**Background**

We supply drive parts to builders of small robot arms, camera heads and test rigs, who fit them into their own joints. They need a compact brushless joint motor with a built-in angle sensor. It bolts between a bracket and the moving arm and runs from a driver elsewhere in the machine. We expect to sell 3,000 a year.

**Goals**

- From a 24 V three-phase driver: 0.28 N m continuously at 238 rpm, 0.42 N m for 30 s, and 660 rpm unloaded.
- Hold 0.57 kg on a level 50 mm arm.
- No rotary play; the arm can be moved by hand with the power off.
- Report the absolute angle within one turn, in steps of 0.05° or finer, to a driver with a 3.3 V SPI port.
- Each plug can be removed with the motor mounted and the other plug in place.

**Constraints**

- At most 55 mm in diameter, 35 mm long and 200 g.
- Output face: four M3 threads on a 25 mm circle and four on a 19.5 mm circle, the patterns turned 45° from each other.
- Mounting face, at the opposite end: four M3 threads on a 30 mm circle. The bracket covers this face.
- Customers' screws enter either face by 3 to 4.5 mm and must touch nothing inside.
- The output face takes a 200 N push from a hand, along the axis at 12.5 mm off centre or across it, without damage or rubbing.
- Continuous torque applies in a 25 °C room, on a metal bracket that cools like an aluminium plate of 100 x 100 x 3 mm.
- Dry indoor use, with the housing at -10 to 80 °C.

## Design

## What the joint has to do

The arm sets the continuous torque: 0.57 kg x 9.81 x 0.05 m = 0.28 N m. The hand push is the structural case. Acting across the output face, it also tips the rotor on its bearings. The 35 mm length has to hold output threads, bearings, core, sensor and two plugs, so length drives the layout.

## Getting torque without gears or length

| Choice | Alternative | Why it loses |
|---|---|---|
| Direct drive | Small motor with 10:1 gears | Gear teeth have play, and the motor's inertia feels 100 times larger by hand |
| Rotor outside the core | Rotor inside, bearings in end plates | 15 core + 2.5 end turns + 10 end plates + 3.6 output flange + 6 sensor = 37 mm |
| Bearings inside the core | The same bearings beside it | Two 4 mm bearings add 8 mm to a 31 mm motor: 39 mm |
| 28 poles | 14 poles | Each pole carries twice the flux, so the steel ring needs twice the wall. It gains 28 g and the motor passes 200 g |

The result is 49 mm in diameter and 31 mm long. The rotating bell is also the output face.

## Winding for 24 V

The core is 43 mm in diameter and 15.05 mm high, with 24 teeth. Magnets turn round it across a 0.4 mm gap. Each tooth has 46 turns of 0.236 mm wire. Eight coils in series make a phase, and the phases meet in a star.

- Torque: I estimate that 368 turns link 13.9 mWb. Then 1.5 x 14 pole pairs x 0.0139 x 1.41 = 0.41 N m per ampere RMS. Rated torque takes about 0.68 A and peak torque 1.02 A, before drag.
- Speed: the voltage between leads peaks at 1.73 x 14 x 0.0139 = 0.337 V per rad/s. A 24 V sine wave therefore reaches about 680 rpm. Full modulation adds a tenth, which gives 750 rpm. With 52 turns of 0.224 mm wire it would be 750 x 46 / 52 = 660 rpm, and nothing would be left for iron and bearing losses.
- Heat: 28 m of wire between two leads has 11 ohm, or 5.5 ohm a phase. Rated current loses 3 x 0.68² x 5.5 = 7.6 W cold, and about 9.2 W warm.

On the specified bracket I estimate 58 °C at the case and 74 °C in the winding. At peak current the warm copper loses about 21 W. Over 30 s that is 630 J into roughly 32 J/K of core and copper, a further 20 K.

## Two bearings in a 25 mm bore

Two 15 x 21 x 4 mm ball bearings sit in the base's tube, with their centres 9.5 mm apart. A 200 N push across the output face, 8.5 mm beyond the front bearing's centre, loads that bearing with 200 x 18 / 9.5 = 379 N and the rear one with 179 N. Bearings of this size have a static rating of about 0.58 kN, to be confirmed with their maker. The same goes for the push along the axis, which puts 2,500 / 9.5 = 263 N and a 200 N thrust on the front one.

The shaft is one piece with the cap. Its thinnest wall, between the bearings, is 0.95 mm. The push along the axis, 12.5 mm off centre, bends it most: 2,500 N mm / 137 mm³ = 18 MPa, on top of 1,200 N / 41.6 mm² = 29 MPa from the nut's clamp.

The front outer ring is bonded against a shoulder and locates the rotor. The rear outer ring slides under a wave washer that gives 18 N of preload. The washer's rate is 26 N/mm, so a 0.1 mm stacking error changes the preload by only 3 N and no spacer has to be graded. A nut clamps both inner rings and their spacer against the shaft's collar.

## Joining an aluminium cap to a thin steel ring

The ring's wall is 1.2 mm. From 20 to 80 °C an aluminium spigot outgrows it by 0.032 mm. In a press fit, that growth alone could add 145 MPa, leaving room for only 0.02 mm of interference before mild steel yields. I bond the spigot instead, with 0.04 mm of clearance on diameter to take the growth. Fingers on the spigot space the 28 magnets.

## Sensor and plugs in the last 6 mm

A 12-bit sensor steps by 0.088°, which is too coarse; 14 bits give 360 / 16,384 = 0.022°. The chip sits on the axis, 0.8 mm from a magnet magnetised across its diameter. This closes the shaft, so no cable can pass through the motor.

The bracket covers the rear face, so the plugs enter sideways through a notch 10 mm wide and 5 mm high. The phase header hangs from a terminal board in the base, above the sensor socket. The sensor board is forked round the header. No wire crosses to the rotor. Links between coils run in a channel in the base, and the three phase leads pass through a slot to the terminal board.

## Pieces at 3,000 motors a year

| Piece | Material | Process | What the process asks |
|---|---|---|---|
| Rotor cap, stator base, rear cover | Aluminium 6061-T6, anodised | Turned, then milled and tapped | Bearing seats bored in one chucking, journals turned in one |
| Rotor ring | Mild steel S235, coated | Turned from tube; hot-surface signs printed on the coating | A plain sleeve |
| 43 laminations | Electrical steel M270-35A | Stamped from varnished strip | Rounded slot corners; 129,000 sheets a year justify a die |
| Bearing spacer, magnet holder | Aluminium 6061-T6 | Turned | Simple steps |
| Shaft nut | Brass C360 | Turned, drilled | Two through holes for the driver |
| Terminal and encoder boards | FR4 | Etched, soldered | Flat outlines |

Bearings, arc magnets, sensor magnet, wave washer, shim, spring pin, chip, thermistor, connectors and screws are bought. The wire is bought and wound on the teeth, over 0.2 mm of fused epoxy.

## Closing it up, and opening it again

1. Bond the sheets, coat and wind the core.
2. Bond the front bearing in the base, then the core on its tube.
3. Bond in the terminal board, solder the leads and cover the joints.
4. Bond the ring to the cap, then the magnets in the ring.
5. With the base rear face up, drop in spacer, wave washer and rear bearing.
6. Press in the rotor against a sleeve on the rear inner ring. The spacer carries the force past the balls.
7. Fit shim, nut and sensor magnet.
8. Screw on the cover with its encoder board. A pin allows one position only.

Four screws release the cover and its board once the motor is off the bracket. The nut comes off over the magnet holder. The front bearing is bonded, so replacing it is workshop work.

## Check against the brief

| Target | Verdict |
|---|---|
| 0.28 N m at 238 rpm, continuous | Not yet shown: 0.68 A, at about 18 V cold, 20 V warm, gives 0.28 N m before drag. Drag of up to 2 W / 69.1 rad/s = 0.03 N m raises that to about 0.75 A and 11 W of copper loss; temperatures to be worked out for it and tested |
| 0.42 N m for 30 s | Open: 1.02 A gives it before drag, up to about 170 rpm with a warm winding. With drag it takes 1.1 A, which the driver must allow; heating to be tested |
| 660 rpm unloaded | Met by estimate with full modulation, to be tested. At 660 rpm, or 69.1 rad/s, 24 x 1.1 - 0.337 x 69.1 = 3.1 V is left. It drives 3.1 / (2.45 x 5.5) = 0.23 A, or 0.09 N m, which covers 6 W of iron and bearing losses; I estimate 2 W. A sine wave reaches 680 before losses and may fall short |
| 0.57 kg at 50 mm | 0.28 N m by estimate, with none to spare: torque per ampere to be measured; heating in a long hold, with up to 0.96 A in one phase, to be tested |
| No play, moves by hand | Met: no gears or brake, and 0.03 N m of drag is 0.6 N at 50 mm |
| Absolute angle, 0.05° steps | Met, 0.022° over SPI at 3.3 V |
| Plugs removable separately | Met by layout; connector heights to be checked against their data sheets |
| 55 x 35 mm, 200 g | Met: 49 x 31 mm, about 180 g |
| Bolt patterns | Met: M3, four on 25 mm and four on 19.5 mm, turned 45°; four on 30 mm at the rear |
| Screws entering 3 to 4.5 mm | Met in depth: 0.75 mm left above the core (0.55 mm on the tallest stack), 0.5 mm below the base. Screws on the 19.5 mm circle pass only 0.05 mm beside the shaft's collar: tolerances to be added up, and the collar turned smaller if they need more; to be tested |
| 200 N push | Shaft met, at 47 MPa with the nut's clamp, against a yield of about 240 MPa; bearing rating at 379 N and rubbing to be tested |
| -10 to 80 °C, dry indoors | To be tested; the magnets are a 120 °C grade |
| 3,000 a year | The processes suit it; time to wind 72,000 coils and set 84,000 magnets to be worked out |

Two weak spots stay open. The running gap and the notch are open to dust; the buyer has yet to say whether grit or steel chips can reach them, and both would then need a shield. On a bracket that doesn't conduct heat, I estimate that only 0.45 A is continuous, or 0.41 x 0.45 = 0.18 N m before drag. Rated current there makes (0.68 / 0.45)² = 2.3 times the heat and could burn a hand.

So a 10 kohm thermistor sits on the encoder board, over the end of one of the cover's spokes, and takes the socket pin of the sensor's spare PWM output. The driver reads it through a 10 kohm resistor to 3.3 V and cuts the current at 75 °C, to keep the case within 80 °C; that 5 K margin is to be tested. A driver without an analogue input must hold the current to 0.45 A on such a bracket. We must still ask the buyer which drivers will be used. Three hot-surface signs, 12 mm high, are printed round the rotor ring, so that one shows wherever the arm stops.

design.py (build123d, millimetres) builds the pieces and their assembly, and ends with product, the parts list, where each made piece names the folder of its shop programs. Its other words: bodies: what moves as one, the first standing still; joins: how the copies of a body hold; joints: a tree, each at 0 in the pose drawn; flexible: thin and springy; cables: drawn only; order: each copy with the way it comes from, and how far; show: about six seconds of the product at work; stands: false if it is held, hung or bolted down; mounted: what a wall, door or bench holds; in_place: wound, tied or threaded where it sits; carries: the load of its use; yearly: how many are made in a year; spec: the ratings, loads, sizes and flows of such a product; drives: what moves each axis; tools: tool points with their payload.

FILE: design.py
"""Direct-drive joint motor with encoder: outer rotor, 24 slots, 28 poles, 49 x 31 mm."""
from math import cos, radians, sin

from build123d import *


# Whole motor
OUTER_D = 49
LENGTH = 31
BARE_LENGTH = 26
RUNNING_GAP = 0.5
ROTOR_ANGLE = -10
EDGE = 0.1
LEAD_IN = 0.3
SLIP = 0.04  # comes off a pilot's diameter
DIAGONAL = 45
M1_6, M2_5, M3 = 1.6, 2.5, 3

# Ball bearings 6702-ZZ, their wave washer, spacer and shim
BEARING_BORE, BEARING_D, BEARING_W = 15, 21, 4
INNER_RING_D, SHIELD_BORE, SHIELD_D, SHIELD_SINK, BEARING_EDGE = 16.8, 17, 19.2, 0.25, 0.2
BALL_D, BALL_PCD, RACE_R = 1.6, 18, 0.82
BEARING_SPAN, BEARING_INSET = 9.5, 0.5  # both seats lie inside the steel core, which holds them to size when warm
FRONT_SEAT_D = BEARING_D + 0.02  # G7: this outer ring is bonded against the shoulder and locates the rotor
REAR_SEAT_D = BEARING_D + 0.01  # H6: this outer ring slides under the wave washer
JOURNAL_D = BEARING_BORE + 0.01  # m5: both inner rings are pressed on, with 130 N each
WAVE_BORE, WAVE_D, WAVE_T, WAVES = 17.8, 20.8, 0.25, 3
WAVE_FREE, WAVE_FITTED = 1.8, 1.1  # at 26 N/mm a preload of 18 N; 0.1 of error in the stack changes it by 3 N
WAVE_PRESS = 0.1  # its crests are drawn so far into shoulder and ring
SPACER_BORE, SPACER_D, SPACER_H = 15.1, 18.7, BEARING_SPAN - BEARING_W
SPACER_NECK = 1.5  # at either end; turns inside the wave washer
SHIM_BORE, SHIM_D, SHIM_T = 15.1, 17, 1

# Stator core and winding
STATOR_D, STATOR_BORE = 43, 25
SHEETS, SHEET_T = 43, 0.35
STACK_H = SHEETS * SHEET_T
TEETH = 24
TOOTH_PITCH = 360 / TEETH
TOOTH_W, SHOE_W = 1.6, 4.1
TOOTH_ROOT, TOOTH_NECK, SHOE_BACK = 14.3, 20.4, 20.85  # along the tooth, from the axis
ROOT_R, NECK_R, SHOE_R = 0.4, 0.3, 0.2
KEY_FLAT = 12.1  # from the axis; takes the stator's torque
EPOXY_T, EPOXY_BORE, EPOXY_D = 0.2, 27.2, 42.4
COIL_FROM, COIL_TO = 14.7, 20.1  # the winding begins 0.7 outside the circle that the output screws sweep
COIL_BUILD = (0.7, 1.05)  # at the root and at the shoe
WINDING = "AabBCcaABbcC" * 2  # small letters are wound the other way
FIRST_TOOTH = -120
WIRE_D = 0.265  # over the enamel
LINK_R = {"A": 16.1, "B": 16.7, "C": 17.3}  # where each phase runs from coil to coil
SLEEVE_D, SLEEVE_BORE, SLEEVE_L, SLEEVE_TOOTH = 1.2, 0.7, 4, 16

# Rotor ring and magnets
RING_H = 19
RING_BORE = 46.6
POLES = 28
MAGNET_L, MAGNET_W, AIR_GAP, BOND_LINE = 15, 3.8, 0.4, 0.03
MAGNET_BORE = STATOR_D + 2 * AIR_GAP

# Rotor cap. Output face: 4 x M3 on PCD 25 and 4 x M3 on PCD 19.5, for screws that enter 3 to 4.5;
# the stator's nearest face under them lies 5.25 deep
CAP_RIM = 2.8
FACE_D, BEVEL_H = 45, 1.3
BORE_D, BORE_EDGE = 13, 0.2
OUTER_PCD, INNER_PCD = 25, 19.5
CAP_WEB, HUB_D, HUB_T = 1.8, 30, 3.6
SPIGOT_D = RING_BORE - SLIP  # bonded in the ring
FINGER_H, FINGER_GAP = 0.8, MAGNET_W + 0.1  # the fingers space the magnets
COLLAR_D = 16.4  # bears on the front inner ring
BORE_DEPTH, TAIL_BORE = 18, 11
THREAD_D, THREAD_PITCH, THREAD_L = 15, 0.5, 4.2  # M15 x 0.5 with its run-out
SHANK_D, JOURNAL_LEAD = 14.9, 0.5  # the rings pass freely over the thread and between the journals

# Shaft nut, magnet holder and sensor magnet
NUT_D, NUT_H, NUT_BEVEL, PIN_HOLE_D, PIN_PCD = 20.2, 3.2, 0.5, 1, 17.6
HOLDER_D = TAIL_BORE - SLIP  # bonded in the shaft; the nut comes off over its flange
HOLDER_H, HOLDER_FLANGE_D, HOLDER_FLANGE_T = 4, 13, 0.8
SENSOR_D, SENSOR_H, SENSOR_SEAT_D, SENSOR_EDGE = 6, 2.5, 6.1, 0.2

# Rear cover. Mounting face: 4 x M3 on PCD 30, for screws that enter 3 to 4.5
COVER_H, COVER_EDGE = 6, 0.4
NOTCH_W, NOTCH_H = 10, 5
NOTCH_BACK = 15  # from the axis
REGISTER_D = 46
COVER_FLOOR, POCKET_D, POCKET_R, SPOKE_W = 0.8, 43, 3.5, 6
MOUNT_PCD, COVER_PCD, BOARD_PCD = 30, 41, 18
BOARD_SEAT_D, BOARD_Z, BOARD_THREAD = 24, 3.1, 2.05
COVER_HOLE_D, COVER_SINK_D = 2.9, 5.8

# Spring pin ISO 8752 1.5 x 4: the cover goes on the base in one position only
DOWEL_D, DOWEL_L, DOWEL_WALL, DOWEL_SLOT, DOWEL_EDGE = 1.55, 4, 0.3, 0.15, 0.15  # drawn nearly shut; 1.7 when free
DOWEL_SEAT_D, DOWEL_SEAT_H = 1.5, 2.8  # tight in the cover; the longest pin stays off the floor of the base's hole
DOWEL_HOLE_D, DOWEL_HOLE_H = 1.7, 1.7  # free in the base
DOWEL_AT = (17.8, 1.4)  # along and across a spoke

# Stator base
BASE_Z = LENGTH - BARE_LENGTH
FLANGE_T = BARE_LENGTH - CAP_RIM - RING_H - RUNNING_GAP
REGISTER_H = COVER_H - BASE_Z + 0.02  # the cover seats on its spokes, and the rim backs the notch's bridge
TUBE_D, TUBE_H = STATOR_BORE - 2 * SLIP, 20.7
TUBE_FLAT = KEY_FLAT - SLIP
CORE_SEAT_D, CORE_SEAT_H = 27, 5.5
UNDERCUT_D, UNDERCUT_W = 24.6, 0.5  # lets the first sheet lie flat on its seat
SHOULDER_BORE = 19.5  # between the outer rings
WAVE_ROOM_D = 21.1  # centres the wave washer, and is the rear seat's relief groove
NUT_ROOM_D, NUT_ROOM_H = 22.5, 5  # clears the nut and the board screws, and lets the rear bearing reach its seat
CHANNEL_D, CHANNEL_FLOOR = 36, 2.3  # holds the coil links and the star point
LEAD_R, LEAD_PITCH, LEAD_SLOT_W = 15, 3.6, 2.5

# Boards and what they carry
BOARD_T = 1
BOARD_D, BOARD_HOLE_D = BOARD_SEAT_D - 0.2, 1.8
STEM_W, STEM_END, STEM_R = NOTCH_W - 0.4, 21.7, 1  # longer than the cover's bays: it fits in the notch only
FORK_W, FORK_ROOT, FORK_R = 5.3, 18.15, 0.5  # the phase header hangs between the stem's prongs
TERMINAL_W, TERMINAL_L, TERMINAL_R, TERMINAL_Y, TERMINAL_PLAY = 10.4, 9, 2.5, -17.5, 0.1
TERMINAL_T, TERMINAL_POCKET_H, LEAD_HOLE_D = 0.8, 0.9, 0.6
POTTING_W, POTTING_T = 2.2, 0.4
CHIP_W, CHIP_L, CHIP_H, CHIP_SPAN, CHIP_PITCH = 4.4, 5, 1.1, 6.4, 0.65  # TSSOP-14
CHIP_LEAD_W, CHIP_LEAD_H = 0.25, 0.4
THERMISTOR_W, THERMISTOR_L, THERMISTOR_H = 0.8, 1.6, 0.8  # size 0603
THERMISTOR_R = 6.6  # from the axis: over the end of a cover spoke, clear of the board screw's head

# Sockets Hirose DF52, side entry, one above the other: each plug goes straight in through the notch
SOCKET_L, SOCKET_H, SOCKET_PITCH, SOCKET_END = 2.8, 1.75, 0.8, 1.5
MOUTH_L, MOUTH_H, MOUTH_WALL, MOUTH_KEY = 2, 1.15, 0.7, 0.35
CONTACT = (0.2, 1.5, 0.5)
PHASE_POLES, PHASE_MOUTH = 3, 21.3  # the mouths are measured from the axis
ENCODER_POLES, ENCODER_MOUTH = 7, 19.7

# Screws ISO 10642 M2.5 x 8 and ISO 4762 M1.6 x 2.5, for the same key
COVER_SCREW_L, SUNK_HEAD_D, KEY_AF, KEY_DEPTH = 8, 5.6, 1.5, 1.1
BOARD_SCREW_L, CAP_HEAD_D, CAP_HEAD_H, CAP_KEY_DEPTH = 2.5, 3, 1.6, 0.9

# Heights above the rear face
CORE_Z = BASE_Z + CORE_SEAT_H
RING_Z = LENGTH - CAP_RIM - RING_H
BEARING_Z = (CORE_Z + BEARING_INSET, CORE_Z + BEARING_INSET + BEARING_SPAN)
SPACER_Z = BEARING_Z[0] + BEARING_W
SHIM_Z = BEARING_Z[0] - SHIM_T
NUT_Z = SHIM_Z - NUT_H
SENSOR_Z = NUT_Z - HOLDER_FLANGE_T  # 0.8 above the chip
TERMINAL_Z = BASE_Z + TERMINAL_POCKET_H - TERMINAL_T
LINK_Z = BASE_Z + (CHANNEL_FLOOR + FLANGE_T) / 2
COIL_SLOPE = (COIL_BUILD[1] - COIL_BUILD[0]) / (COIL_TO - COIL_FROM)
SLEEVE_Z = CORE_Z - EPOXY_T - COIL_BUILD[0] - COIL_SLOPE * (LEAD_R - COIL_FROM) - SLEEVE_D / 2  # against an end turn
COVER_SCREW_Z = (COVER_SINK_D - SUNK_HEAD_D) / 2

# The bearing shoulder above the base's rear face
SHOULDER_FROM = SPACER_Z + WAVE_FITTED - BASE_Z
SHOULDER_TO = BEARING_Z[1] - BASE_Z

# Depths under the output face
SHAFT_END = LENGTH - NUT_Z
COLLAR_END = LENGTH - BEARING_Z[1] - BEARING_W
WAIST_FROM, WAIST_TO = LENGTH - BEARING_Z[1], LENGTH - SPACER_Z
JOURNAL_END = LENGTH - BEARING_Z[0]
MAGNET_STOP = LENGTH - CORE_Z - MAGNET_L
SPIGOT_END = MAGNET_STOP + FINGER_H

UP = (Align.CENTER, Align.CENTER, Align.MIN)
DOWN = (Align.CENTER, Align.CENTER, Align.MAX)


def half_section(*corners):
    """The sketch of a turned piece from its corners: (diameter, z), or (diameter, z, chamfer)."""
    with BuildSketch(Plane.XZ) as section:
        with BuildLine():
            Polyline([(d / 2, z) for d, z, *_ in corners], close=True)
        make_face()
        for d, z, size in (c for c in corners if len(c) == 3):
            chamfer(section.vertices().sort_by_distance((d / 2, z))[0], size)
    return section.sketch


def turned(x, y, angle):
    a = radians(angle)
    return x * cos(a) - y * sin(a), x * sin(a) + y * cos(a)


def slot_corners():
    """(x, y, radius) round the slot that follows the tooth on +X; its mouth runs out past the rim."""
    flank = [(STATOR_D / 2 + 0.5, SHOE_W / 2, 0), (SHOE_BACK, SHOE_W / 2, SHOE_R),
             (TOOTH_NECK, TOOTH_W / 2, NECK_R), (TOOTH_ROOT, TOOTH_W / 2, ROOT_R)]
    return flank + [(*turned(x, -y, TOOTH_PITCH), r) for x, y, r in reversed(flank)]


def slot_sketch():
    with BuildSketch() as slot:
        Polygon([(x, y) for x, y, _ in reversed(slot_corners())], align=None)
        for x, y, r in slot_corners():
            if r:
                fillet(slot.vertices().sort_by_distance((x, y))[0], r)
    return slot.sketch


def make_rotor_cap():
    """Output face on z = 0, the hollow shaft below it."""
    with BuildPart() as cap:
        revolve(half_section(
            (BORE_D, 0, BORE_EDGE), (FACE_D, 0), (OUTER_D, -BEVEL_H), (OUTER_D, -CAP_RIM, EDGE),
            (SPIGOT_D, -CAP_RIM), (SPIGOT_D, -SPIGOT_END, LEAD_IN), (MAGNET_BORE, -SPIGOT_END),
            (MAGNET_BORE, -CAP_WEB), (HUB_D, -CAP_WEB), (HUB_D, -HUB_T), (COLLAR_D, -HUB_T),
            (COLLAR_D, -COLLAR_END), (JOURNAL_D, -COLLAR_END), (JOURNAL_D, -WAIST_FROM),
            (SHANK_D, -WAIST_FROM - JOURNAL_LEAD), (SHANK_D, JOURNAL_LEAD - WAIST_TO), (JOURNAL_D, -WAIST_TO),
            (JOURNAL_D, JOURNAL_LEAD - JOURNAL_END), (SHANK_D, -JOURNAL_END), (SHANK_D, -SHAFT_END, LEAD_IN),
            (TAIL_BORE, -SHAFT_END, LEAD_IN), (TAIL_BORE, -BORE_DEPTH), (BORE_D, -BORE_DEPTH)), Axis.Z)
        with BuildSketch(Plane.XY.offset(-MAGNET_STOP)):
            with PolarLocations(MAGNET_BORE / 2, POLES):
                Rectangle(OUTER_D - MAGNET_BORE, FINGER_GAP)
        extrude(amount=-FINGER_H, mode=Mode.SUBTRACT)
        with PolarLocations(OUTER_PCD / 2, 4):
            CounterSinkHole(M3 / 2, M3 / 2 + EDGE, HUB_T, 90)
        with PolarLocations(INNER_PCD / 2, 4, DIAGONAL):
            CounterSinkHole(M3 / 2, M3 / 2 + EDGE, HUB_T, 90)
    return cap.part


def make_rotor_ring():
    """The steel return path for the magnets' flux."""
    with BuildPart() as ring:
        revolve(half_section((RING_BORE, 0, LEAD_IN), (OUTER_D, 0, EDGE), (OUTER_D, RING_H, EDGE),
                             (RING_BORE, RING_H, LEAD_IN)), Axis.Z)
    return ring.part


def make_rotor_magnet():
    """An arc segment about the motor's axis, magnetised radially."""
    with BuildPart() as magnet:
        with BuildSketch():
            Circle(RING_BORE / 2 - BOND_LINE)
            Circle(MAGNET_BORE / 2, mode=Mode.SUBTRACT)
            Rectangle(OUTER_D, MAGNET_W, align=(Align.MIN, Align.CENTER), mode=Mode.INTERSECT)
        extrude(amount=MAGNET_L)
    return magnet.part


def make_stator_base():
    """Rear face on z = 0; the tube carries the core outside and both bearings inside."""
    with BuildPart() as base:
        revolve(half_section(
            (NUT_ROOM_D, 0, LEAD_IN), (REGISTER_D - SLIP, 0, LEAD_IN), (REGISTER_D - SLIP, REGISTER_H),
            (OUTER_D, REGISTER_H, EDGE), (OUTER_D, FLANGE_T, EDGE), (CHANNEL_D, FLANGE_T),
            (CHANNEL_D, CHANNEL_FLOOR), (CORE_SEAT_D, CHANNEL_FLOOR), (CORE_SEAT_D, CORE_SEAT_H),
            (UNDERCUT_D, CORE_SEAT_H), (UNDERCUT_D, CORE_SEAT_H + UNDERCUT_W), (TUBE_D, CORE_SEAT_H + UNDERCUT_W),
            (TUBE_D, TUBE_H, LEAD_IN), (FRONT_SEAT_D, TUBE_H, LEAD_IN),
            (FRONT_SEAT_D, SHOULDER_TO), (SHOULDER_BORE, SHOULDER_TO), (SHOULDER_BORE, SHOULDER_FROM),
            (WAVE_ROOM_D, SHOULDER_FROM), (WAVE_ROOM_D, SHOULDER_FROM - WAVE_FITTED), (REAR_SEAT_D, SHOULDER_FROM - WAVE_FITTED),
            (REAR_SEAT_D, NUT_ROOM_H, LEAD_IN), (NUT_ROOM_D, NUT_ROOM_H)), Axis.Z)
        with Locations((0, TUBE_FLAT, CORE_SEAT_H)):
            Box(TUBE_D, TUBE_D, TUBE_H, align=(Align.CENTER, Align.MIN, Align.MIN), mode=Mode.SUBTRACT)
        with BuildSketch():
            with Locations((0, TERMINAL_Y)):
                RectangleRounded(TERMINAL_W + 2 * TERMINAL_PLAY, TERMINAL_L + 2 * TERMINAL_PLAY, TERMINAL_R + TERMINAL_PLAY)
        extrude(amount=TERMINAL_POCKET_H, mode=Mode.SUBTRACT)
        with BuildSketch():
            with Locations((0, -LEAD_R)):
                SlotCenterToCenter(2 * LEAD_PITCH, LEAD_SLOT_W)
        extrude(amount=CHANNEL_FLOOR, mode=Mode.SUBTRACT)
        with Locations(Plane(turned(*DOWEL_AT, DIAGONAL), z_dir=(0, 0, -1))):
            CounterSinkHole(DOWEL_HOLE_D / 2, DOWEL_HOLE_D / 2 + LEAD_IN, DOWEL_HOLE_H, 90)
        with PolarLocations(COVER_PCD / 2, 4, DIAGONAL):
            Hole(M2_5 / 2)
    return base.part


def make_lamination():
    slot = slot_sketch()
    with BuildPart() as sheet:
        with BuildSketch():
            Circle(STATOR_D / 2)
            with PolarLocations(0, TEETH):
                add(slot, mode=Mode.SUBTRACT)
        extrude(amount=SHEET_T)
        with BuildSketch():
            Circle(STATOR_BORE / 2)
            with Locations((0, KEY_FLAT)):
                Rectangle(STATOR_BORE, STATOR_BORE, align=(Align.CENTER, Align.MIN), mode=Mode.SUBTRACT)
        extrude(amount=SHEET_T, mode=Mode.SUBTRACT)
    return sheet.part


def make_slot_insulation():
    """Epoxy fused on both ends of the stack and through its slots; bore and tooth faces stay bare."""
    slot = slot_sketch()
    with BuildSketch() as lined_slot:
        add(slot)
        offset(amount=-EPOXY_T)
    with BuildPart() as coat:
        with BuildSketch(Plane.XY.offset(-EPOXY_T)):
            Circle(EPOXY_D / 2)
            Circle(EPOXY_BORE / 2, mode=Mode.SUBTRACT)
            with PolarLocations(0, TEETH):
                add(lined_slot.sketch, mode=Mode.SUBTRACT)
        extrude(amount=STACK_H + 2 * EPOXY_T)
        with BuildSketch():
            Circle(STATOR_D / 2)
            with PolarLocations(0, TEETH):
                add(slot, mode=Mode.SUBTRACT)
        extrude(amount=STACK_H, mode=Mode.SUBTRACT)
    return coat.part


def make_coil():
    """The turns round the tooth on +X; z = 0 is the middle of the stack."""
    wide, high = TOOTH_W + 2 * EPOXY_T, STACK_H + 2 * EPOXY_T
    with BuildPart() as coil:
        for x, build in zip((COIL_FROM, COIL_TO), COIL_BUILD):
            with BuildSketch(Plane.YZ.offset(x)):
                RectangleRounded(wide + 2 * build, high + 2 * build, build + EPOXY_T)
        loft(ruled=True)
        Box(STATOR_D, wide, high, mode=Mode.SUBTRACT)
    return coil.part


def make_star_sleeve():
    """Shrunk over the three soldered phase ends; open toward -Y."""
    with BuildPart() as sleeve:
        with BuildSketch(Plane.XZ):
            Circle(SLEEVE_D / 2)
        extrude(amount=SLEEVE_L / 2, both=True)
        with BuildSketch(Plane.XZ):
            Circle(SLEEVE_BORE / 2)
        extrude(amount=SLEEVE_L / 2, mode=Mode.SUBTRACT)
    return sleeve.part


def make_bearing_inner():
    with BuildPart() as ring:
        revolve(half_section((BEARING_BORE, 0, BEARING_EDGE), (INNER_RING_D, 0), (INNER_RING_D, BEARING_W),
                             (BEARING_BORE, BEARING_W, BEARING_EDGE)), Axis.Z)
        with Locations((0, 0, BEARING_W / 2)):
            Torus(BALL_PCD / 2, RACE_R, mode=Mode.SUBTRACT)
    return ring.part


def make_bearing_outer():
    """The outer ring with the balls and both shields."""
    with BuildPart() as ring:
        revolve(half_section(
            (SHIELD_D, 0), (BEARING_D, 0, BEARING_EDGE), (BEARING_D, BEARING_W, BEARING_EDGE), (SHIELD_D, BEARING_W),
            (SHIELD_D, BEARING_W - SHIELD_SINK), (SHIELD_BORE, BEARING_W - SHIELD_SINK),
            (SHIELD_BORE, SHIELD_SINK), (SHIELD_D, SHIELD_SINK)), Axis.Z)
        with Locations((0, 0, BEARING_W / 2)):
            Torus(BALL_PCD / 2, BALL_D / 2)  # the row of balls as one ring
    return ring.part


def make_wave_washer():
    """Stands on the base's shoulder and pushes the rear outer ring away from the front one."""
    rise, step = (WAVE_FITTED - WAVE_T) / 2 + WAVE_PRESS, 10
    with BuildLine() as rims:
        for d in (WAVE_BORE, WAVE_D):
            Spline([(*turned(d / 2, 0, a), rise * (1 + sin(radians(WAVES * a))) - WAVE_PRESS) for a in range(0, 360, step)], periodic=True)
    with BuildPart() as washer:
        add(Solid.extrude(Face.make_surface_from_curves(*rims.edges()), (0, 0, WAVE_T)))
    return washer.part


def make_bearing_spacer():
    """Carries the press's and the nut's force from inner ring to inner ring, past the balls. Its belly centres it for the shaft."""
    with BuildPart() as spacer:
        revolve(half_section(
            (SPACER_BORE, 0, LEAD_IN), (INNER_RING_D, 0), (INNER_RING_D, SPACER_NECK), (SPACER_D, SPACER_NECK, LEAD_IN),
            (SPACER_D, SPACER_H - SPACER_NECK, LEAD_IN), (INNER_RING_D, SPACER_H - SPACER_NECK), (INNER_RING_D, SPACER_H),
            (SPACER_BORE, SPACER_H, LEAD_IN)), Axis.Z)
    return spacer.part


def make_shim():
    """Keeps the nut's face off the rear bearing's shield and outer ring."""
    with BuildPart() as shim:
        Cylinder(SHIM_D / 2, SHIM_T, align=UP)
        Hole(SHIM_BORE / 2)
    return shim.part


def make_shaft_nut():
    """A ring nut for a two-pin driver. At 3 N m it clamps shim, inner rings and spacer to the collar with 1.2 kN."""
    with BuildPart() as nut:
        revolve(half_section((THREAD_D, 0), (NUT_D, 0, EDGE), (NUT_D, NUT_H, NUT_BEVEL), (THREAD_D, NUT_H)), Axis.Z)
        with PolarLocations(PIN_PCD / 2, 2):
            Hole(PIN_HOLE_D / 2)
    return nut.part


def make_magnet_holder():
    with BuildPart() as holder:
        revolve(half_section(
            (0, SENSOR_H), (SENSOR_SEAT_D, SENSOR_H), (SENSOR_SEAT_D, 0, LEAD_IN), (HOLDER_FLANGE_D, 0, EDGE),
            (HOLDER_FLANGE_D, HOLDER_FLANGE_T), (HOLDER_D, HOLDER_FLANGE_T), (HOLDER_D, HOLDER_H, LEAD_IN),
            (0, HOLDER_H)), Axis.Z)
    return holder.part


def make_sensor_magnet():
    with BuildPart() as magnet:
        Cylinder(SENSOR_D / 2, SENSOR_H, align=UP)
        chamfer(magnet.edges().filter_by(GeomType.CIRCLE), SENSOR_EDGE)
    return magnet.part


def make_rear_cover():
    """Mounting face on z = 0. Each of four spokes holds a cover screw, a mounting thread and a board screw."""
    with BuildPart() as cover:
        revolve(half_section(
            (0, 0), (OUTER_D, 0, COVER_EDGE), (OUTER_D, COVER_H, EDGE), (REGISTER_D, COVER_H, LEAD_IN),
            (REGISTER_D, BASE_Z), (BOARD_SEAT_D, BASE_Z, LEAD_IN), (BOARD_SEAT_D, BOARD_Z), (0, BOARD_Z)), Axis.Z)
        with BuildSketch(Plane.XY.offset(COVER_FLOOR)) as pocket:
            Circle(POCKET_D / 2)
            with PolarLocations(OUTER_D / 2, 4, DIAGONAL):
                SlotCenterToCenter(OUTER_D - BOARD_PCD, SPOKE_W, mode=Mode.SUBTRACT)
            fillet(pocket.edges().filter_by(GeomType.LINE).vertices().sort_by_distance((0, 0))[-8:], POCKET_R)
        extrude(amount=COVER_H, mode=Mode.SUBTRACT)
        with BuildSketch():
            with Locations((0, -NOTCH_BACK)):
                RectangleRounded(NOTCH_W, OUTER_D / 2, POCKET_R, align=(Align.CENTER, Align.MAX))
        extrude(amount=NOTCH_H, mode=Mode.SUBTRACT)
        with Locations(Plane.YX):
            with PolarLocations(MOUNT_PCD / 2, 4, DIAGONAL):
                CounterSinkHole(M3 / 2, M3 / 2 + LEAD_IN, counter_sink_angle=90)
            with PolarLocations(COVER_PCD / 2, 4, DIAGONAL):
                CounterSinkHole(COVER_HOLE_D / 2, COVER_SINK_D / 2, counter_sink_angle=90)
        with Locations((0, 0, BOARD_Z)):
            with PolarLocations(BOARD_PCD / 2, 4, DIAGONAL):
                Hole(M1_6 / 2, BOARD_THREAD)
        with Locations((*turned(*DOWEL_AT, DIAGONAL), BASE_Z)):
            CounterSinkHole(DOWEL_SEAT_D / 2, DOWEL_SEAT_D / 2 + LEAD_IN, DOWEL_SEAT_H, 90)
    return cover.part


def make_encoder_board():
    with BuildPart() as board:
        with BuildSketch() as outline:
            Circle(BOARD_D / 2)
            Rectangle(STEM_W, STEM_END, align=(Align.CENTER, Align.MAX))
            fillet(outline.vertices().sort_by(Axis.Y)[:4], STEM_R)
            with Locations((0, -FORK_ROOT)):
                RectangleRounded(FORK_W, STEM_END, FORK_R, align=(Align.CENTER, Align.MAX), mode=Mode.SUBTRACT)
        extrude(amount=BOARD_T)
        with PolarLocations(BOARD_PCD / 2, 4, DIAGONAL):
            Hole(BOARD_HOLE_D / 2)
    return board.part


def make_terminal_board():
    with BuildPart() as board:
        with BuildSketch():
            RectangleRounded(TERMINAL_W, TERMINAL_L, TERMINAL_R)
        extrude(amount=TERMINAL_T)
        with Locations((0, -LEAD_R - TERMINAL_Y)):
            with GridLocations(LEAD_PITCH, 0, 3, 1):
                Hole(LEAD_HOLE_D / 2)
    return board.part


def make_joint_potting():
    """A bead of adhesive over the three solder joints."""
    with BuildPart() as bead:
        with BuildSketch():
            SlotCenterToCenter(2 * LEAD_PITCH, POTTING_W)
        extrude(amount=POTTING_T)
        fillet(bead.edges().group_by(Axis.Z)[-1], POTTING_T - EDGE)
    return bead.part


def make_encoder_chip():
    with BuildPart() as chip:
        Box(CHIP_W, CHIP_L, CHIP_H, align=UP)
        with GridLocations(0, CHIP_PITCH, 1, 7):
            Box(CHIP_SPAN, CHIP_LEAD_W, CHIP_LEAD_H, align=UP)
    return chip.part


def make_thermistor():
    with BuildPart() as thermistor:
        Box(THERMISTOR_W, THERMISTOR_L, THERMISTOR_H, align=UP)
    return thermistor.part


def side_socket(poles):
    """Its keyed mouth lies on y = 0 and looks toward -Y."""
    width, inward = (poles - 1) * SOCKET_PITCH + 2 * SOCKET_END, (Align.CENTER, Align.MIN, Align.CENTER)
    mouth = width - 2 * MOUTH_WALL
    with BuildPart() as socket:
        with Locations((0, 0, SOCKET_H / 2)):
            Box(width, SOCKET_L, SOCKET_H, align=inward)
            Box(mouth, MOUTH_L, MOUTH_H, align=inward, mode=Mode.SUBTRACT)
            Box(mouth + 2 * MOUTH_KEY, MOUTH_L, MOUTH_KEY, align=(Align.CENTER, Align.MIN, Align.MAX), mode=Mode.SUBTRACT)
        with Locations((0, MOUTH_L - CONTACT[1], SOCKET_H / 2)):
            with GridLocations(SOCKET_PITCH, 0, poles, 1):
                Box(*CONTACT, align=inward)
    return socket.part


def make_encoder_socket():
    return side_socket(ENCODER_POLES)


def make_phase_header():
    return side_socket(PHASE_POLES)


def make_cover_pin():
    with BuildPart() as pin:
        Cylinder(DOWEL_D / 2, DOWEL_L, align=UP)
        chamfer(pin.edges().filter_by(GeomType.CIRCLE), DOWEL_EDGE)
        Hole(DOWEL_D / 2 - DOWEL_WALL)
        Box(DOWEL_D, DOWEL_SLOT, DOWEL_L, align=(Align.MIN, Align.CENTER, Align.MIN), mode=Mode.SUBTRACT)
    return pin.part


def make_cover_screw():
    with BuildPart() as screw:
        Cylinder(M2_5 / 2, COVER_SCREW_L, align=DOWN)
        chamfer(screw.edges().sort_by(Axis.Z)[0], M2_5 / 10)
        Cone(M2_5 / 2, SUNK_HEAD_D / 2, (SUNK_HEAD_D - M2_5) / 2, align=DOWN)
        with BuildSketch():
            RegularPolygon(KEY_AF / 2, 6, major_radius=False)
        extrude(amount=-KEY_DEPTH, mode=Mode.SUBTRACT)
    return screw.part


def make_board_screw():
    with BuildPart() as screw:
        Cylinder(CAP_HEAD_D / 2, CAP_HEAD_H, align=UP)
        Cylinder(M1_6 / 2, BOARD_SCREW_L, align=DOWN)
        chamfer([screw.edges().sort_by(Axis.Z)[end] for end in (0, -1)], M1_6 / 10)
        with BuildSketch(Plane.XY.offset(CAP_HEAD_H)):
            RegularPolygon(KEY_AF / 2, 6, major_radius=False)
        extrude(amount=-CAP_KEY_DEPTH, mode=Mode.SUBTRACT)
    return screw.part


def tooth_angle(tooth):
    return FIRST_TOOTH + tooth * TOOTH_PITCH


def coil_end(tooth, r, way):
    """A wire leaves (-1) or enters (1) the lower end turn of a coil."""
    return ["stator", [*turned(r, 0, tooth_angle(tooth)), CORE_Z - EPOXY_T - COIL_BUILD[0]], [0, 0, way]]


def in_channel(tooth, r, way):
    """A wire runs along the base's channel under that tooth."""
    return ["stator", [*turned(r, 0, tooth_angle(tooth)), LINK_Z], [*turned(0, way, tooth_angle(tooth)), 0]]


def phase_wires(phase):
    """One phase from its terminal, through its eight coils, to the star point."""
    teeth, r = [k for k, coil in enumerate(WINDING) if coil.upper() == phase], LINK_R[phase]
    x = ("ABC".index(phase) - 1) * LEAD_PITCH
    star = tooth_angle(SLEEVE_TOOTH)
    runs = [[*(["stator", [x, -LEAD_R, z], [0, 0, 1]] for z in (TERMINAL_Z, BASE_Z + CHANNEL_FLOOR)), coil_end(teeth[0], LEAD_R, 1)]]
    for a, b in zip(teeth, teeth[1:]):
        runs.append([coil_end(a, r, -1), *(in_channel(k + 0.5, r, 1) for k in range(a, b)), coil_end(b, r, 1)])
    runs.append([coil_end(teeth[-1], LEAD_R, -1), *(in_channel(k - 0.5, LEAD_R, -1) for k in range(teeth[-1], SLEEVE_TOOTH + 1, -1)),
                 *(["stator", [*turned(LEAD_R, y, star), SLEEVE_Z], [*turned(0, -1, star), 0]] for y in (SLEEVE_L / 2, 0))])
    return [{"d": WIRE_D, "finish": "copper", "through": run} for run in runs]


def copies(name, count):
    return [f"{name}-{k + 1}" for k in range(count)]


def on_rotor(z, angle=0):
    return Location((0, 0, z), (0, 0, ROTOR_ANGLE + angle))


def on_diagonals(pcd):
    return [turned(pcd / 2, 0, DIAGONAL + 90 * k) for k in range(4)]


if __name__ == "__main__":
    lamination, coil, rotor_magnet = make_lamination(), make_coil(), make_rotor_magnet()
    bearing_outer, bearing_inner = make_bearing_outer(), make_bearing_inner()
    cover_screw, board_screw = make_cover_screw(), make_board_screw()
    face_down = (0, 180, 0)
    assembly = Compound(children=[
        Location((0, 0, 0)) * make_rear_cover(),  # Rear cover-1
        Location((*turned(*DOWEL_AT, DIAGONAL), BASE_Z - DOWEL_SEAT_H)) * make_cover_pin(),  # Cover pin-1
        Location((0, 0, BASE_Z)) * make_stator_base(),  # Stator base-1
        *[Location((0, 0, CORE_Z + k * SHEET_T)) * lamination for k in range(SHEETS)],  # Lamination
        Location((0, 0, CORE_Z)) * make_slot_insulation(),  # Slot insulation-1
        *[Location((0, 0, CORE_Z + STACK_H / 2), (0, 0, tooth_angle(k))) * coil for k in range(TEETH)],  # Coil
        Location((*turned(LEAD_R, 0, tooth_angle(SLEEVE_TOOTH)), SLEEVE_Z), (0, 0, tooth_angle(SLEEVE_TOOTH))) * make_star_sleeve(),  # Star sleeve-1
        *[Location((0, 0, z)) * bearing_outer for z in BEARING_Z],  # Bearing outer ring
        Location((0, 0, SPACER_Z)) * make_wave_washer(),  # Wave washer-1
        Location((0, TERMINAL_Y, TERMINAL_Z + TERMINAL_T), face_down) * make_terminal_board(),  # Terminal board-1
        Location((0, -PHASE_MOUTH, TERMINAL_Z), face_down) * make_phase_header(),  # Phase header-1
        Location((0, -LEAD_R, TERMINAL_Z), face_down) * make_joint_potting(),  # Joint potting-1
        Location((0, 0, BOARD_Z)) * make_encoder_board(),  # Encoder board-1
        Location((0, 0, BOARD_Z + BOARD_T)) * make_encoder_chip(),  # Encoder chip-1
        Location((*turned(THERMISTOR_R, 0, -DIAGONAL), BOARD_Z + BOARD_T), (0, 0, -DIAGONAL)) * make_thermistor(),  # Thermistor-1
        Location((0, -ENCODER_MOUTH, BOARD_Z), face_down) * make_encoder_socket(),  # Encoder socket-1
        *[Location((x, y, BOARD_Z + BOARD_T)) * board_screw for x, y in on_diagonals(BOARD_PCD)],  # Board screw
        *[Location((x, y, COVER_SCREW_Z), face_down) * cover_screw for x, y in on_diagonals(COVER_PCD)],  # Cover screw
        on_rotor(LENGTH) * make_rotor_cap(),  # Rotor cap-1
        on_rotor(RING_Z) * make_rotor_ring(),  # Rotor ring-1
        *[on_rotor(CORE_Z, k * 360 / POLES) * rotor_magnet for k in range(0, POLES, 2)],  # Rotor magnet north
        *[on_rotor(CORE_Z, k * 360 / POLES) * rotor_magnet for k in range(1, POLES, 2)],  # Rotor magnet south
        *[on_rotor(z) * bearing_inner for z in BEARING_Z],  # Bearing inner ring
        on_rotor(SPACER_Z) * make_bearing_spacer(),  # Bearing spacer-1
        on_rotor(SHIM_Z) * make_shim(),  # Shim-1
        on_rotor(NUT_Z) * make_shaft_nut(),  # Shaft nut-1
        on_rotor(SENSOR_Z) * make_magnet_holder(),  # Magnet holder-1
        on_rotor(SENSOR_Z) * make_sensor_magnet(),  # Sensor magnet-1
    ])

LAMINATIONS, COILS = copies("Lamination", SHEETS), copies("Coil", TEETH)
MAGNETS = copies("Rotor magnet north", POLES // 2) + copies("Rotor magnet south", POLES // 2)
BEARING = "ball bearing 6702-ZZ C3 15x21x4"
ANODISED = "#3c3b45 anodised aluminium"
FROM_FRONT, FROM_REAR = {"from": [0, 0, 1], "travel": LENGTH}, {"from": [0, 0, -1], "travel": LENGTH}

product = {
    "name": "Brushless joint motor with encoder",
    "yearly": 3000,
    "pieces": {
        "Rotor cap": {"folder": "rotor_cap", "material": "aluminium 6061-T6", "finish": ANODISED,
                      "threads": [{"male": True, "d": THREAD_D, "pitch": THREAD_PITCH, "from": [0, 0, -SHAFT_END], "to": [0, 0, THREAD_L - SHAFT_END]}]},
        # Three hot-surface signs, 12 high, are printed on the ring's coating
        "Rotor ring": {"folder": "rotor_ring", "material": "mild steel S235", "finish": "#3d3a47 paint"},
        "Stator base": {"folder": "stator_base", "material": "aluminium 6061-T6", "finish": ANODISED},
        "Rear cover": {"folder": "rear_cover", "material": "aluminium 6061-T6", "finish": ANODISED},
        # The strip is bought with its insulating, self-bonding varnish
        "Lamination": {"folder": "lamination", "material": "electrical steel M270-35A", "finish": "steel"},
        "Shaft nut": {"folder": "shaft_nut", "material": "brass C360", "finish": "brass",
                      "threads": [{"male": False, "d": THREAD_D, "pitch": THREAD_PITCH, "from": [0, 0, 0], "to": [0, 0, NUT_H]}]},
        "Bearing spacer": {"folder": "bearing_spacer", "material": "aluminium 6061-T6", "finish": "aluminium"},
        "Magnet holder": {"folder": "magnet_holder", "material": "aluminium 6061-T6", "finish": ANODISED},
        "Encoder board": {"folder": "encoder_board", "material": "FR4", "finish": "green plastic"},
        "Terminal board": {"folder": "terminal_board", "material": "FR4", "finish": "black plastic"},
        **{f"Rotor magnet {pole}": {"bought": f"NdFeB arc magnet N35H 15 x 3.8 x 1.4, 120 C, {pole} pole inside",
                                    "finish": "nickel", "material": "NdFeB", "grams": 0.59} for pole in ("north", "south")},
        # The wire is bought; the maker winds it on the teeth, and each coil is drawn as one solid
        "Coil": {"bought": "enamelled copper winding wire 0.236, 46 turns, 24 V 1.02 A", "finish": "copper", "material": "copper", "grams": 0.7},
        "Slot insulation": {"bought": "insulating epoxy resin powder, class F", "finish": "#2f7f68 plastic", "material": "epoxy", "grams": 2.1},
        "Star sleeve": {"bought": "heat-shrink end cap 1.2 x 4", "finish": "black plastic", "material": "polyolefin", "grams": 0.01},
        "Joint potting": {"bought": "black insulating adhesive resin", "finish": "black plastic", "material": "epoxy", "grams": 0.01},
        "Bearing outer ring": {"bought": BEARING, "finish": "steel", "material": "bearing steel 100Cr6", "grams": 2.1},
        "Bearing inner ring": {"bought": BEARING, "finish": "steel", "material": "bearing steel 100Cr6", "grams": 1.2},
        "Wave washer": {"bought": f"wave spring washer {WAVE_BORE} x {WAVE_D} x {WAVE_T}, {WAVES} waves, free height {WAVE_FREE}, 18 N at {WAVE_FITTED}",
                        "finish": "blackened steel", "material": "spring steel", "grams": 0.18, "flexible": True},
        "Shim": {"bought": "shim washer 15 x 17 x 1", "finish": "steel", "material": "stainless steel 304", "grams": 0.38},
        "Cover pin": {"bought": "spring pin ISO 8752 1.5 x 4", "finish": "blackened steel", "material": "spring steel", "grams": 0.04},
        "Sensor magnet": {"bought": "NdFeB encoder magnet N35H 6 x 2.5, 120 C, magnetised across its diameter",
                          "finish": "nickel", "material": "NdFeB", "grams": 0.52},
        "Encoder chip": {"bought": "AS5048A 14-bit magnetic encoder chip, 3.3 V 15 mA", "finish": "black plastic", "material": "epoxy", "grams": 0.06},
        "Thermistor": {"bought": "NTC thermistor 10 kohm 0603, 3.3 V 0.3 mA", "finish": "black plastic", "material": "epoxy", "grams": 0.005},
        # Both housings are of a reflow-proof resin, with tinned contacts
        "Encoder socket": {"bought": "Hirose DF52-7S-0.8H connector, 30 V 1 A", "finish": "#e6dcc3 plastic", "material": "PA6", "grams": 0.06},
        "Phase header": {"bought": "Hirose DF52-3S-0.8H connector, 30 V 2 A", "finish": "#e6dcc3 plastic", "material": "PA6", "grams": 0.04},
        "Cover screw": {"bought": "ISO10642 M2.5x8", "finish": "blackened steel"},
        "Board screw": {"bought": "ISO4762 M1.6x2.5", "finish": "stainless steel"},
    },
    "bodies": {
        "stator": ["Rear cover-1", "Stator base-1"],
        "rotor": ["Rotor cap-1", "Rotor ring-1", *MAGNETS, *copies("Bearing inner ring", 2), "Bearing spacer-1", "Shim-1",
                  "Shaft nut-1", "Magnet holder-1", "Sensor magnet-1"],
    },
    "joins": [
        *[[a, b, "glue"] for a, b in zip(LAMINATIONS, LAMINATIONS[1:])],  # their own varnish, baked
        *[[sheet, "Stator base-1", "glue"] for sheet in LAMINATIONS],
        *[["Slot insulation-1", sheet, "glue"] for sheet in (LAMINATIONS[0], LAMINATIONS[-1])],  # fused to every sheet
        *[[name, "Slot insulation-1", "glue"] for name in COILS],  # wound tight and varnished
        ["Star sleeve-1", COILS[SLEEVE_TOOTH], "glue"],
        ["Bearing outer ring-2", "Stator base-1", "glue"],  # retaining compound for 150 C
        *[[name, "Rotor cap-1", "press"] for name in copies("Bearing inner ring", 2)],
        ["Cover pin-1", "Rear cover-1", "press"],
        ["Terminal board-1", "Stator base-1", "glue"],
        ["Phase header-1", "Terminal board-1", "solder"],
        ["Joint potting-1", "Terminal board-1", "glue"],
        ["Encoder chip-1", "Encoder board-1", "solder"],
        ["Thermistor-1", "Encoder board-1", "solder"],
        ["Encoder socket-1", "Encoder board-1", "solder"],
        ["Rotor cap-1", "Rotor ring-1", "glue"],  # the fingers between the magnets key it as well
        *[[name, "Rotor ring-1", "glue"] for name in MAGNETS],
        ["Magnet holder-1", "Rotor cap-1", "glue"],
        ["Sensor magnet-1", "Magnet holder-1", "glue"],
        # Removable threadlocker
        ["Shaft nut-1", "Rotor cap-1", "glue"],
        *[[name, "Stator base-1", "glue"] for name in copies("Cover screw", 4)],
        *[[name, "Rear cover-1", "glue"] for name in copies("Board screw", 4)],
    ],
    "joints": [{"name": "output", "type": "hinge", "on": "stator", "moves": "rotor", "at": [0, 0, CORE_Z + STACK_H / 2], "axis": [0, 0, 1]}],
    # Direct drive. 368 turns a phase link 13.9 mWb: with 14 pole pairs 0.41 N m/A rms, so 0.28 N m at 0.68 A and
    # 0.42 N m at 1.02 A. 28 m of wire between two leads give 11 ohm. Rated torque at 238 rpm takes 18 V cold, 20 V warm;
    # unloaded, 24 V gives 680 rpm as a sine wave and 750 rpm fully modulated, before iron and bearing losses.
    # Duty: rated torque is continuous on a metal bracket that cools like an aluminium plate of 100 x 100 x 3. The copper
    # then loses 9.2 W, and in a 25 C room the case reaches 58 C and the winding 74 C. Peak torque is for 30 s, and the
    # driver holds the mean to 0.68 A rms, or to 0.45 A on a bracket that doesn't conduct. It cuts back at 75 C on the thermistor.
    "drives": [{"joint": "output", "by": ["Coil-1", "Rotor magnet north-1"], "rated": 0.28, "peak": 0.42, "speed": 660 * 6, "brake": False}],
    "tools": [{"on": "Rotor cap-1", "at": [0, 0, LENGTH], "payload_kg": 0.57}],
    # Motor rail: three phases from the outside driver, 24 V, 0.68 A rated, 1.02 A peak. They enter at the phase
    #   header (2 A), cross the terminal board and run through eight coils each to the star point: the wires below.
    # Sensor rail: 3.3 V, 15 mA from the same driver, with ground, four SPI lines and the thermistor's line, at the encoder
    #   socket (1 A); the encoder board's tracks take them to the chip and the thermistor, which share the ground.
    # Either plug goes in and out through the notch with the motor mounted and the other plug in place.
    # Fuse, current limit and stop circuit are the driver's; there is no brake or fan.
    "cables": [wire for phase in "ABC" for wire in phase_wires(phase)],
    "order": [
        {"group": "wound core", "steps": [
            {"put": [LAMINATIONS[0]]},
            *[{"put": [sheet], **FROM_FRONT} for sheet in LAMINATIONS[1:]],
            {"put": ["Slot insulation-1"], "in_place": "poured"},  # sprayed on as powder and fused
            {"put": COILS, "in_place": "wound"},
            {"put": ["Star sleeve-1"], **FROM_REAR}]},
        {"group": "terminals", "steps": [
            {"put": ["Terminal board-1"]},
            {"put": ["Phase header-1"], **FROM_REAR}]},
        {"group": "bell", "steps": [
            {"put": ["Rotor cap-1"]},
            {"put": ["Rotor ring-1"], **FROM_REAR},
            {"put": MAGNETS, **FROM_REAR}]},
        {"group": "sensor plug", "steps": [
            {"put": ["Magnet holder-1"]},
            {"put": ["Sensor magnet-1"], **FROM_REAR}]},
        {"group": "encoder", "steps": [
            {"put": ["Encoder board-1"]},
            {"put": ["Encoder chip-1", "Thermistor-1"], **FROM_FRONT},
            {"put": ["Encoder socket-1"], **FROM_REAR}]},
        {"group": "cover", "steps": [
            {"put": ["Rear cover-1"]},
            {"put": ["Cover pin-1"], **FROM_FRONT},
            {"put": ["@encoder"], **FROM_FRONT},
            {"put": copies("Board screw", 4), **FROM_FRONT}]},
        {"put": ["Stator base-1"]},
        {"put": ["Bearing outer ring-2", "Bearing inner ring-2"], **FROM_FRONT},
        {"put": ["@wound core"], **FROM_FRONT},
        {"put": ["@terminals"], **FROM_REAR},
        {"put": ["Joint potting-1"], "in_place": "poured"},
        {"put": ["Bearing spacer-1"], **FROM_REAR},  # the base lies rear face up from here on
        {"put": ["Wave washer-1"], **FROM_REAR},
        {"put": ["Bearing outer ring-1", "Bearing inner ring-1"], **FROM_REAR},
        {"put": ["@bell"], **FROM_FRONT},  # pressed in against a sleeve on the rear inner ring
        {"put": ["Shim-1"], **FROM_REAR},
        {"put": ["Shaft nut-1"], **FROM_REAR},
        {"put": ["@sensor plug"], **FROM_REAR},
        {"put": ["@cover"], **FROM_REAR},
        {"put": copies("Cover screw", 4), **FROM_REAR},
    ],
    "show": [
        {"move": {"output": 90}, "seconds": 1},
        {"move": {"output": -135}, "seconds": 1.5},
        {"move": {"output": 0}, "seconds": 1},
        {"move": {"output": 720}, "seconds": 2.5, "steady": True},
    ],
    "carries": [{"on": ["Rotor cap-1"], "newtons": 5.6}],
    "stands": False,
    "mounted": ["Rear cover-1"],
    "spec": {"size": [OUTER_D, OUTER_D, LENGTH], "grams": 179.0, "volts": 24, "watts": 15,
             # Peak torque, and a hand's full force on the output face and across it
             "loads": [{"joint": "output", "newton_metres": 0.42},
                       *[{"on": "Rotor cap-1", "newtons": 200, "way": way, "at": [OUTER_PCD / 2, 0, LENGTH]}
                         for way in ([0, 0, -1], [1, 0, 0])]],
             "mates": [["Rotor cap-1", f"PCD {OUTER_PCD}"], ["Rotor cap-1", f"PCD {INNER_PCD}"], ["Rear cover-1", f"PCD {MOUNT_PCD}"]]},
}
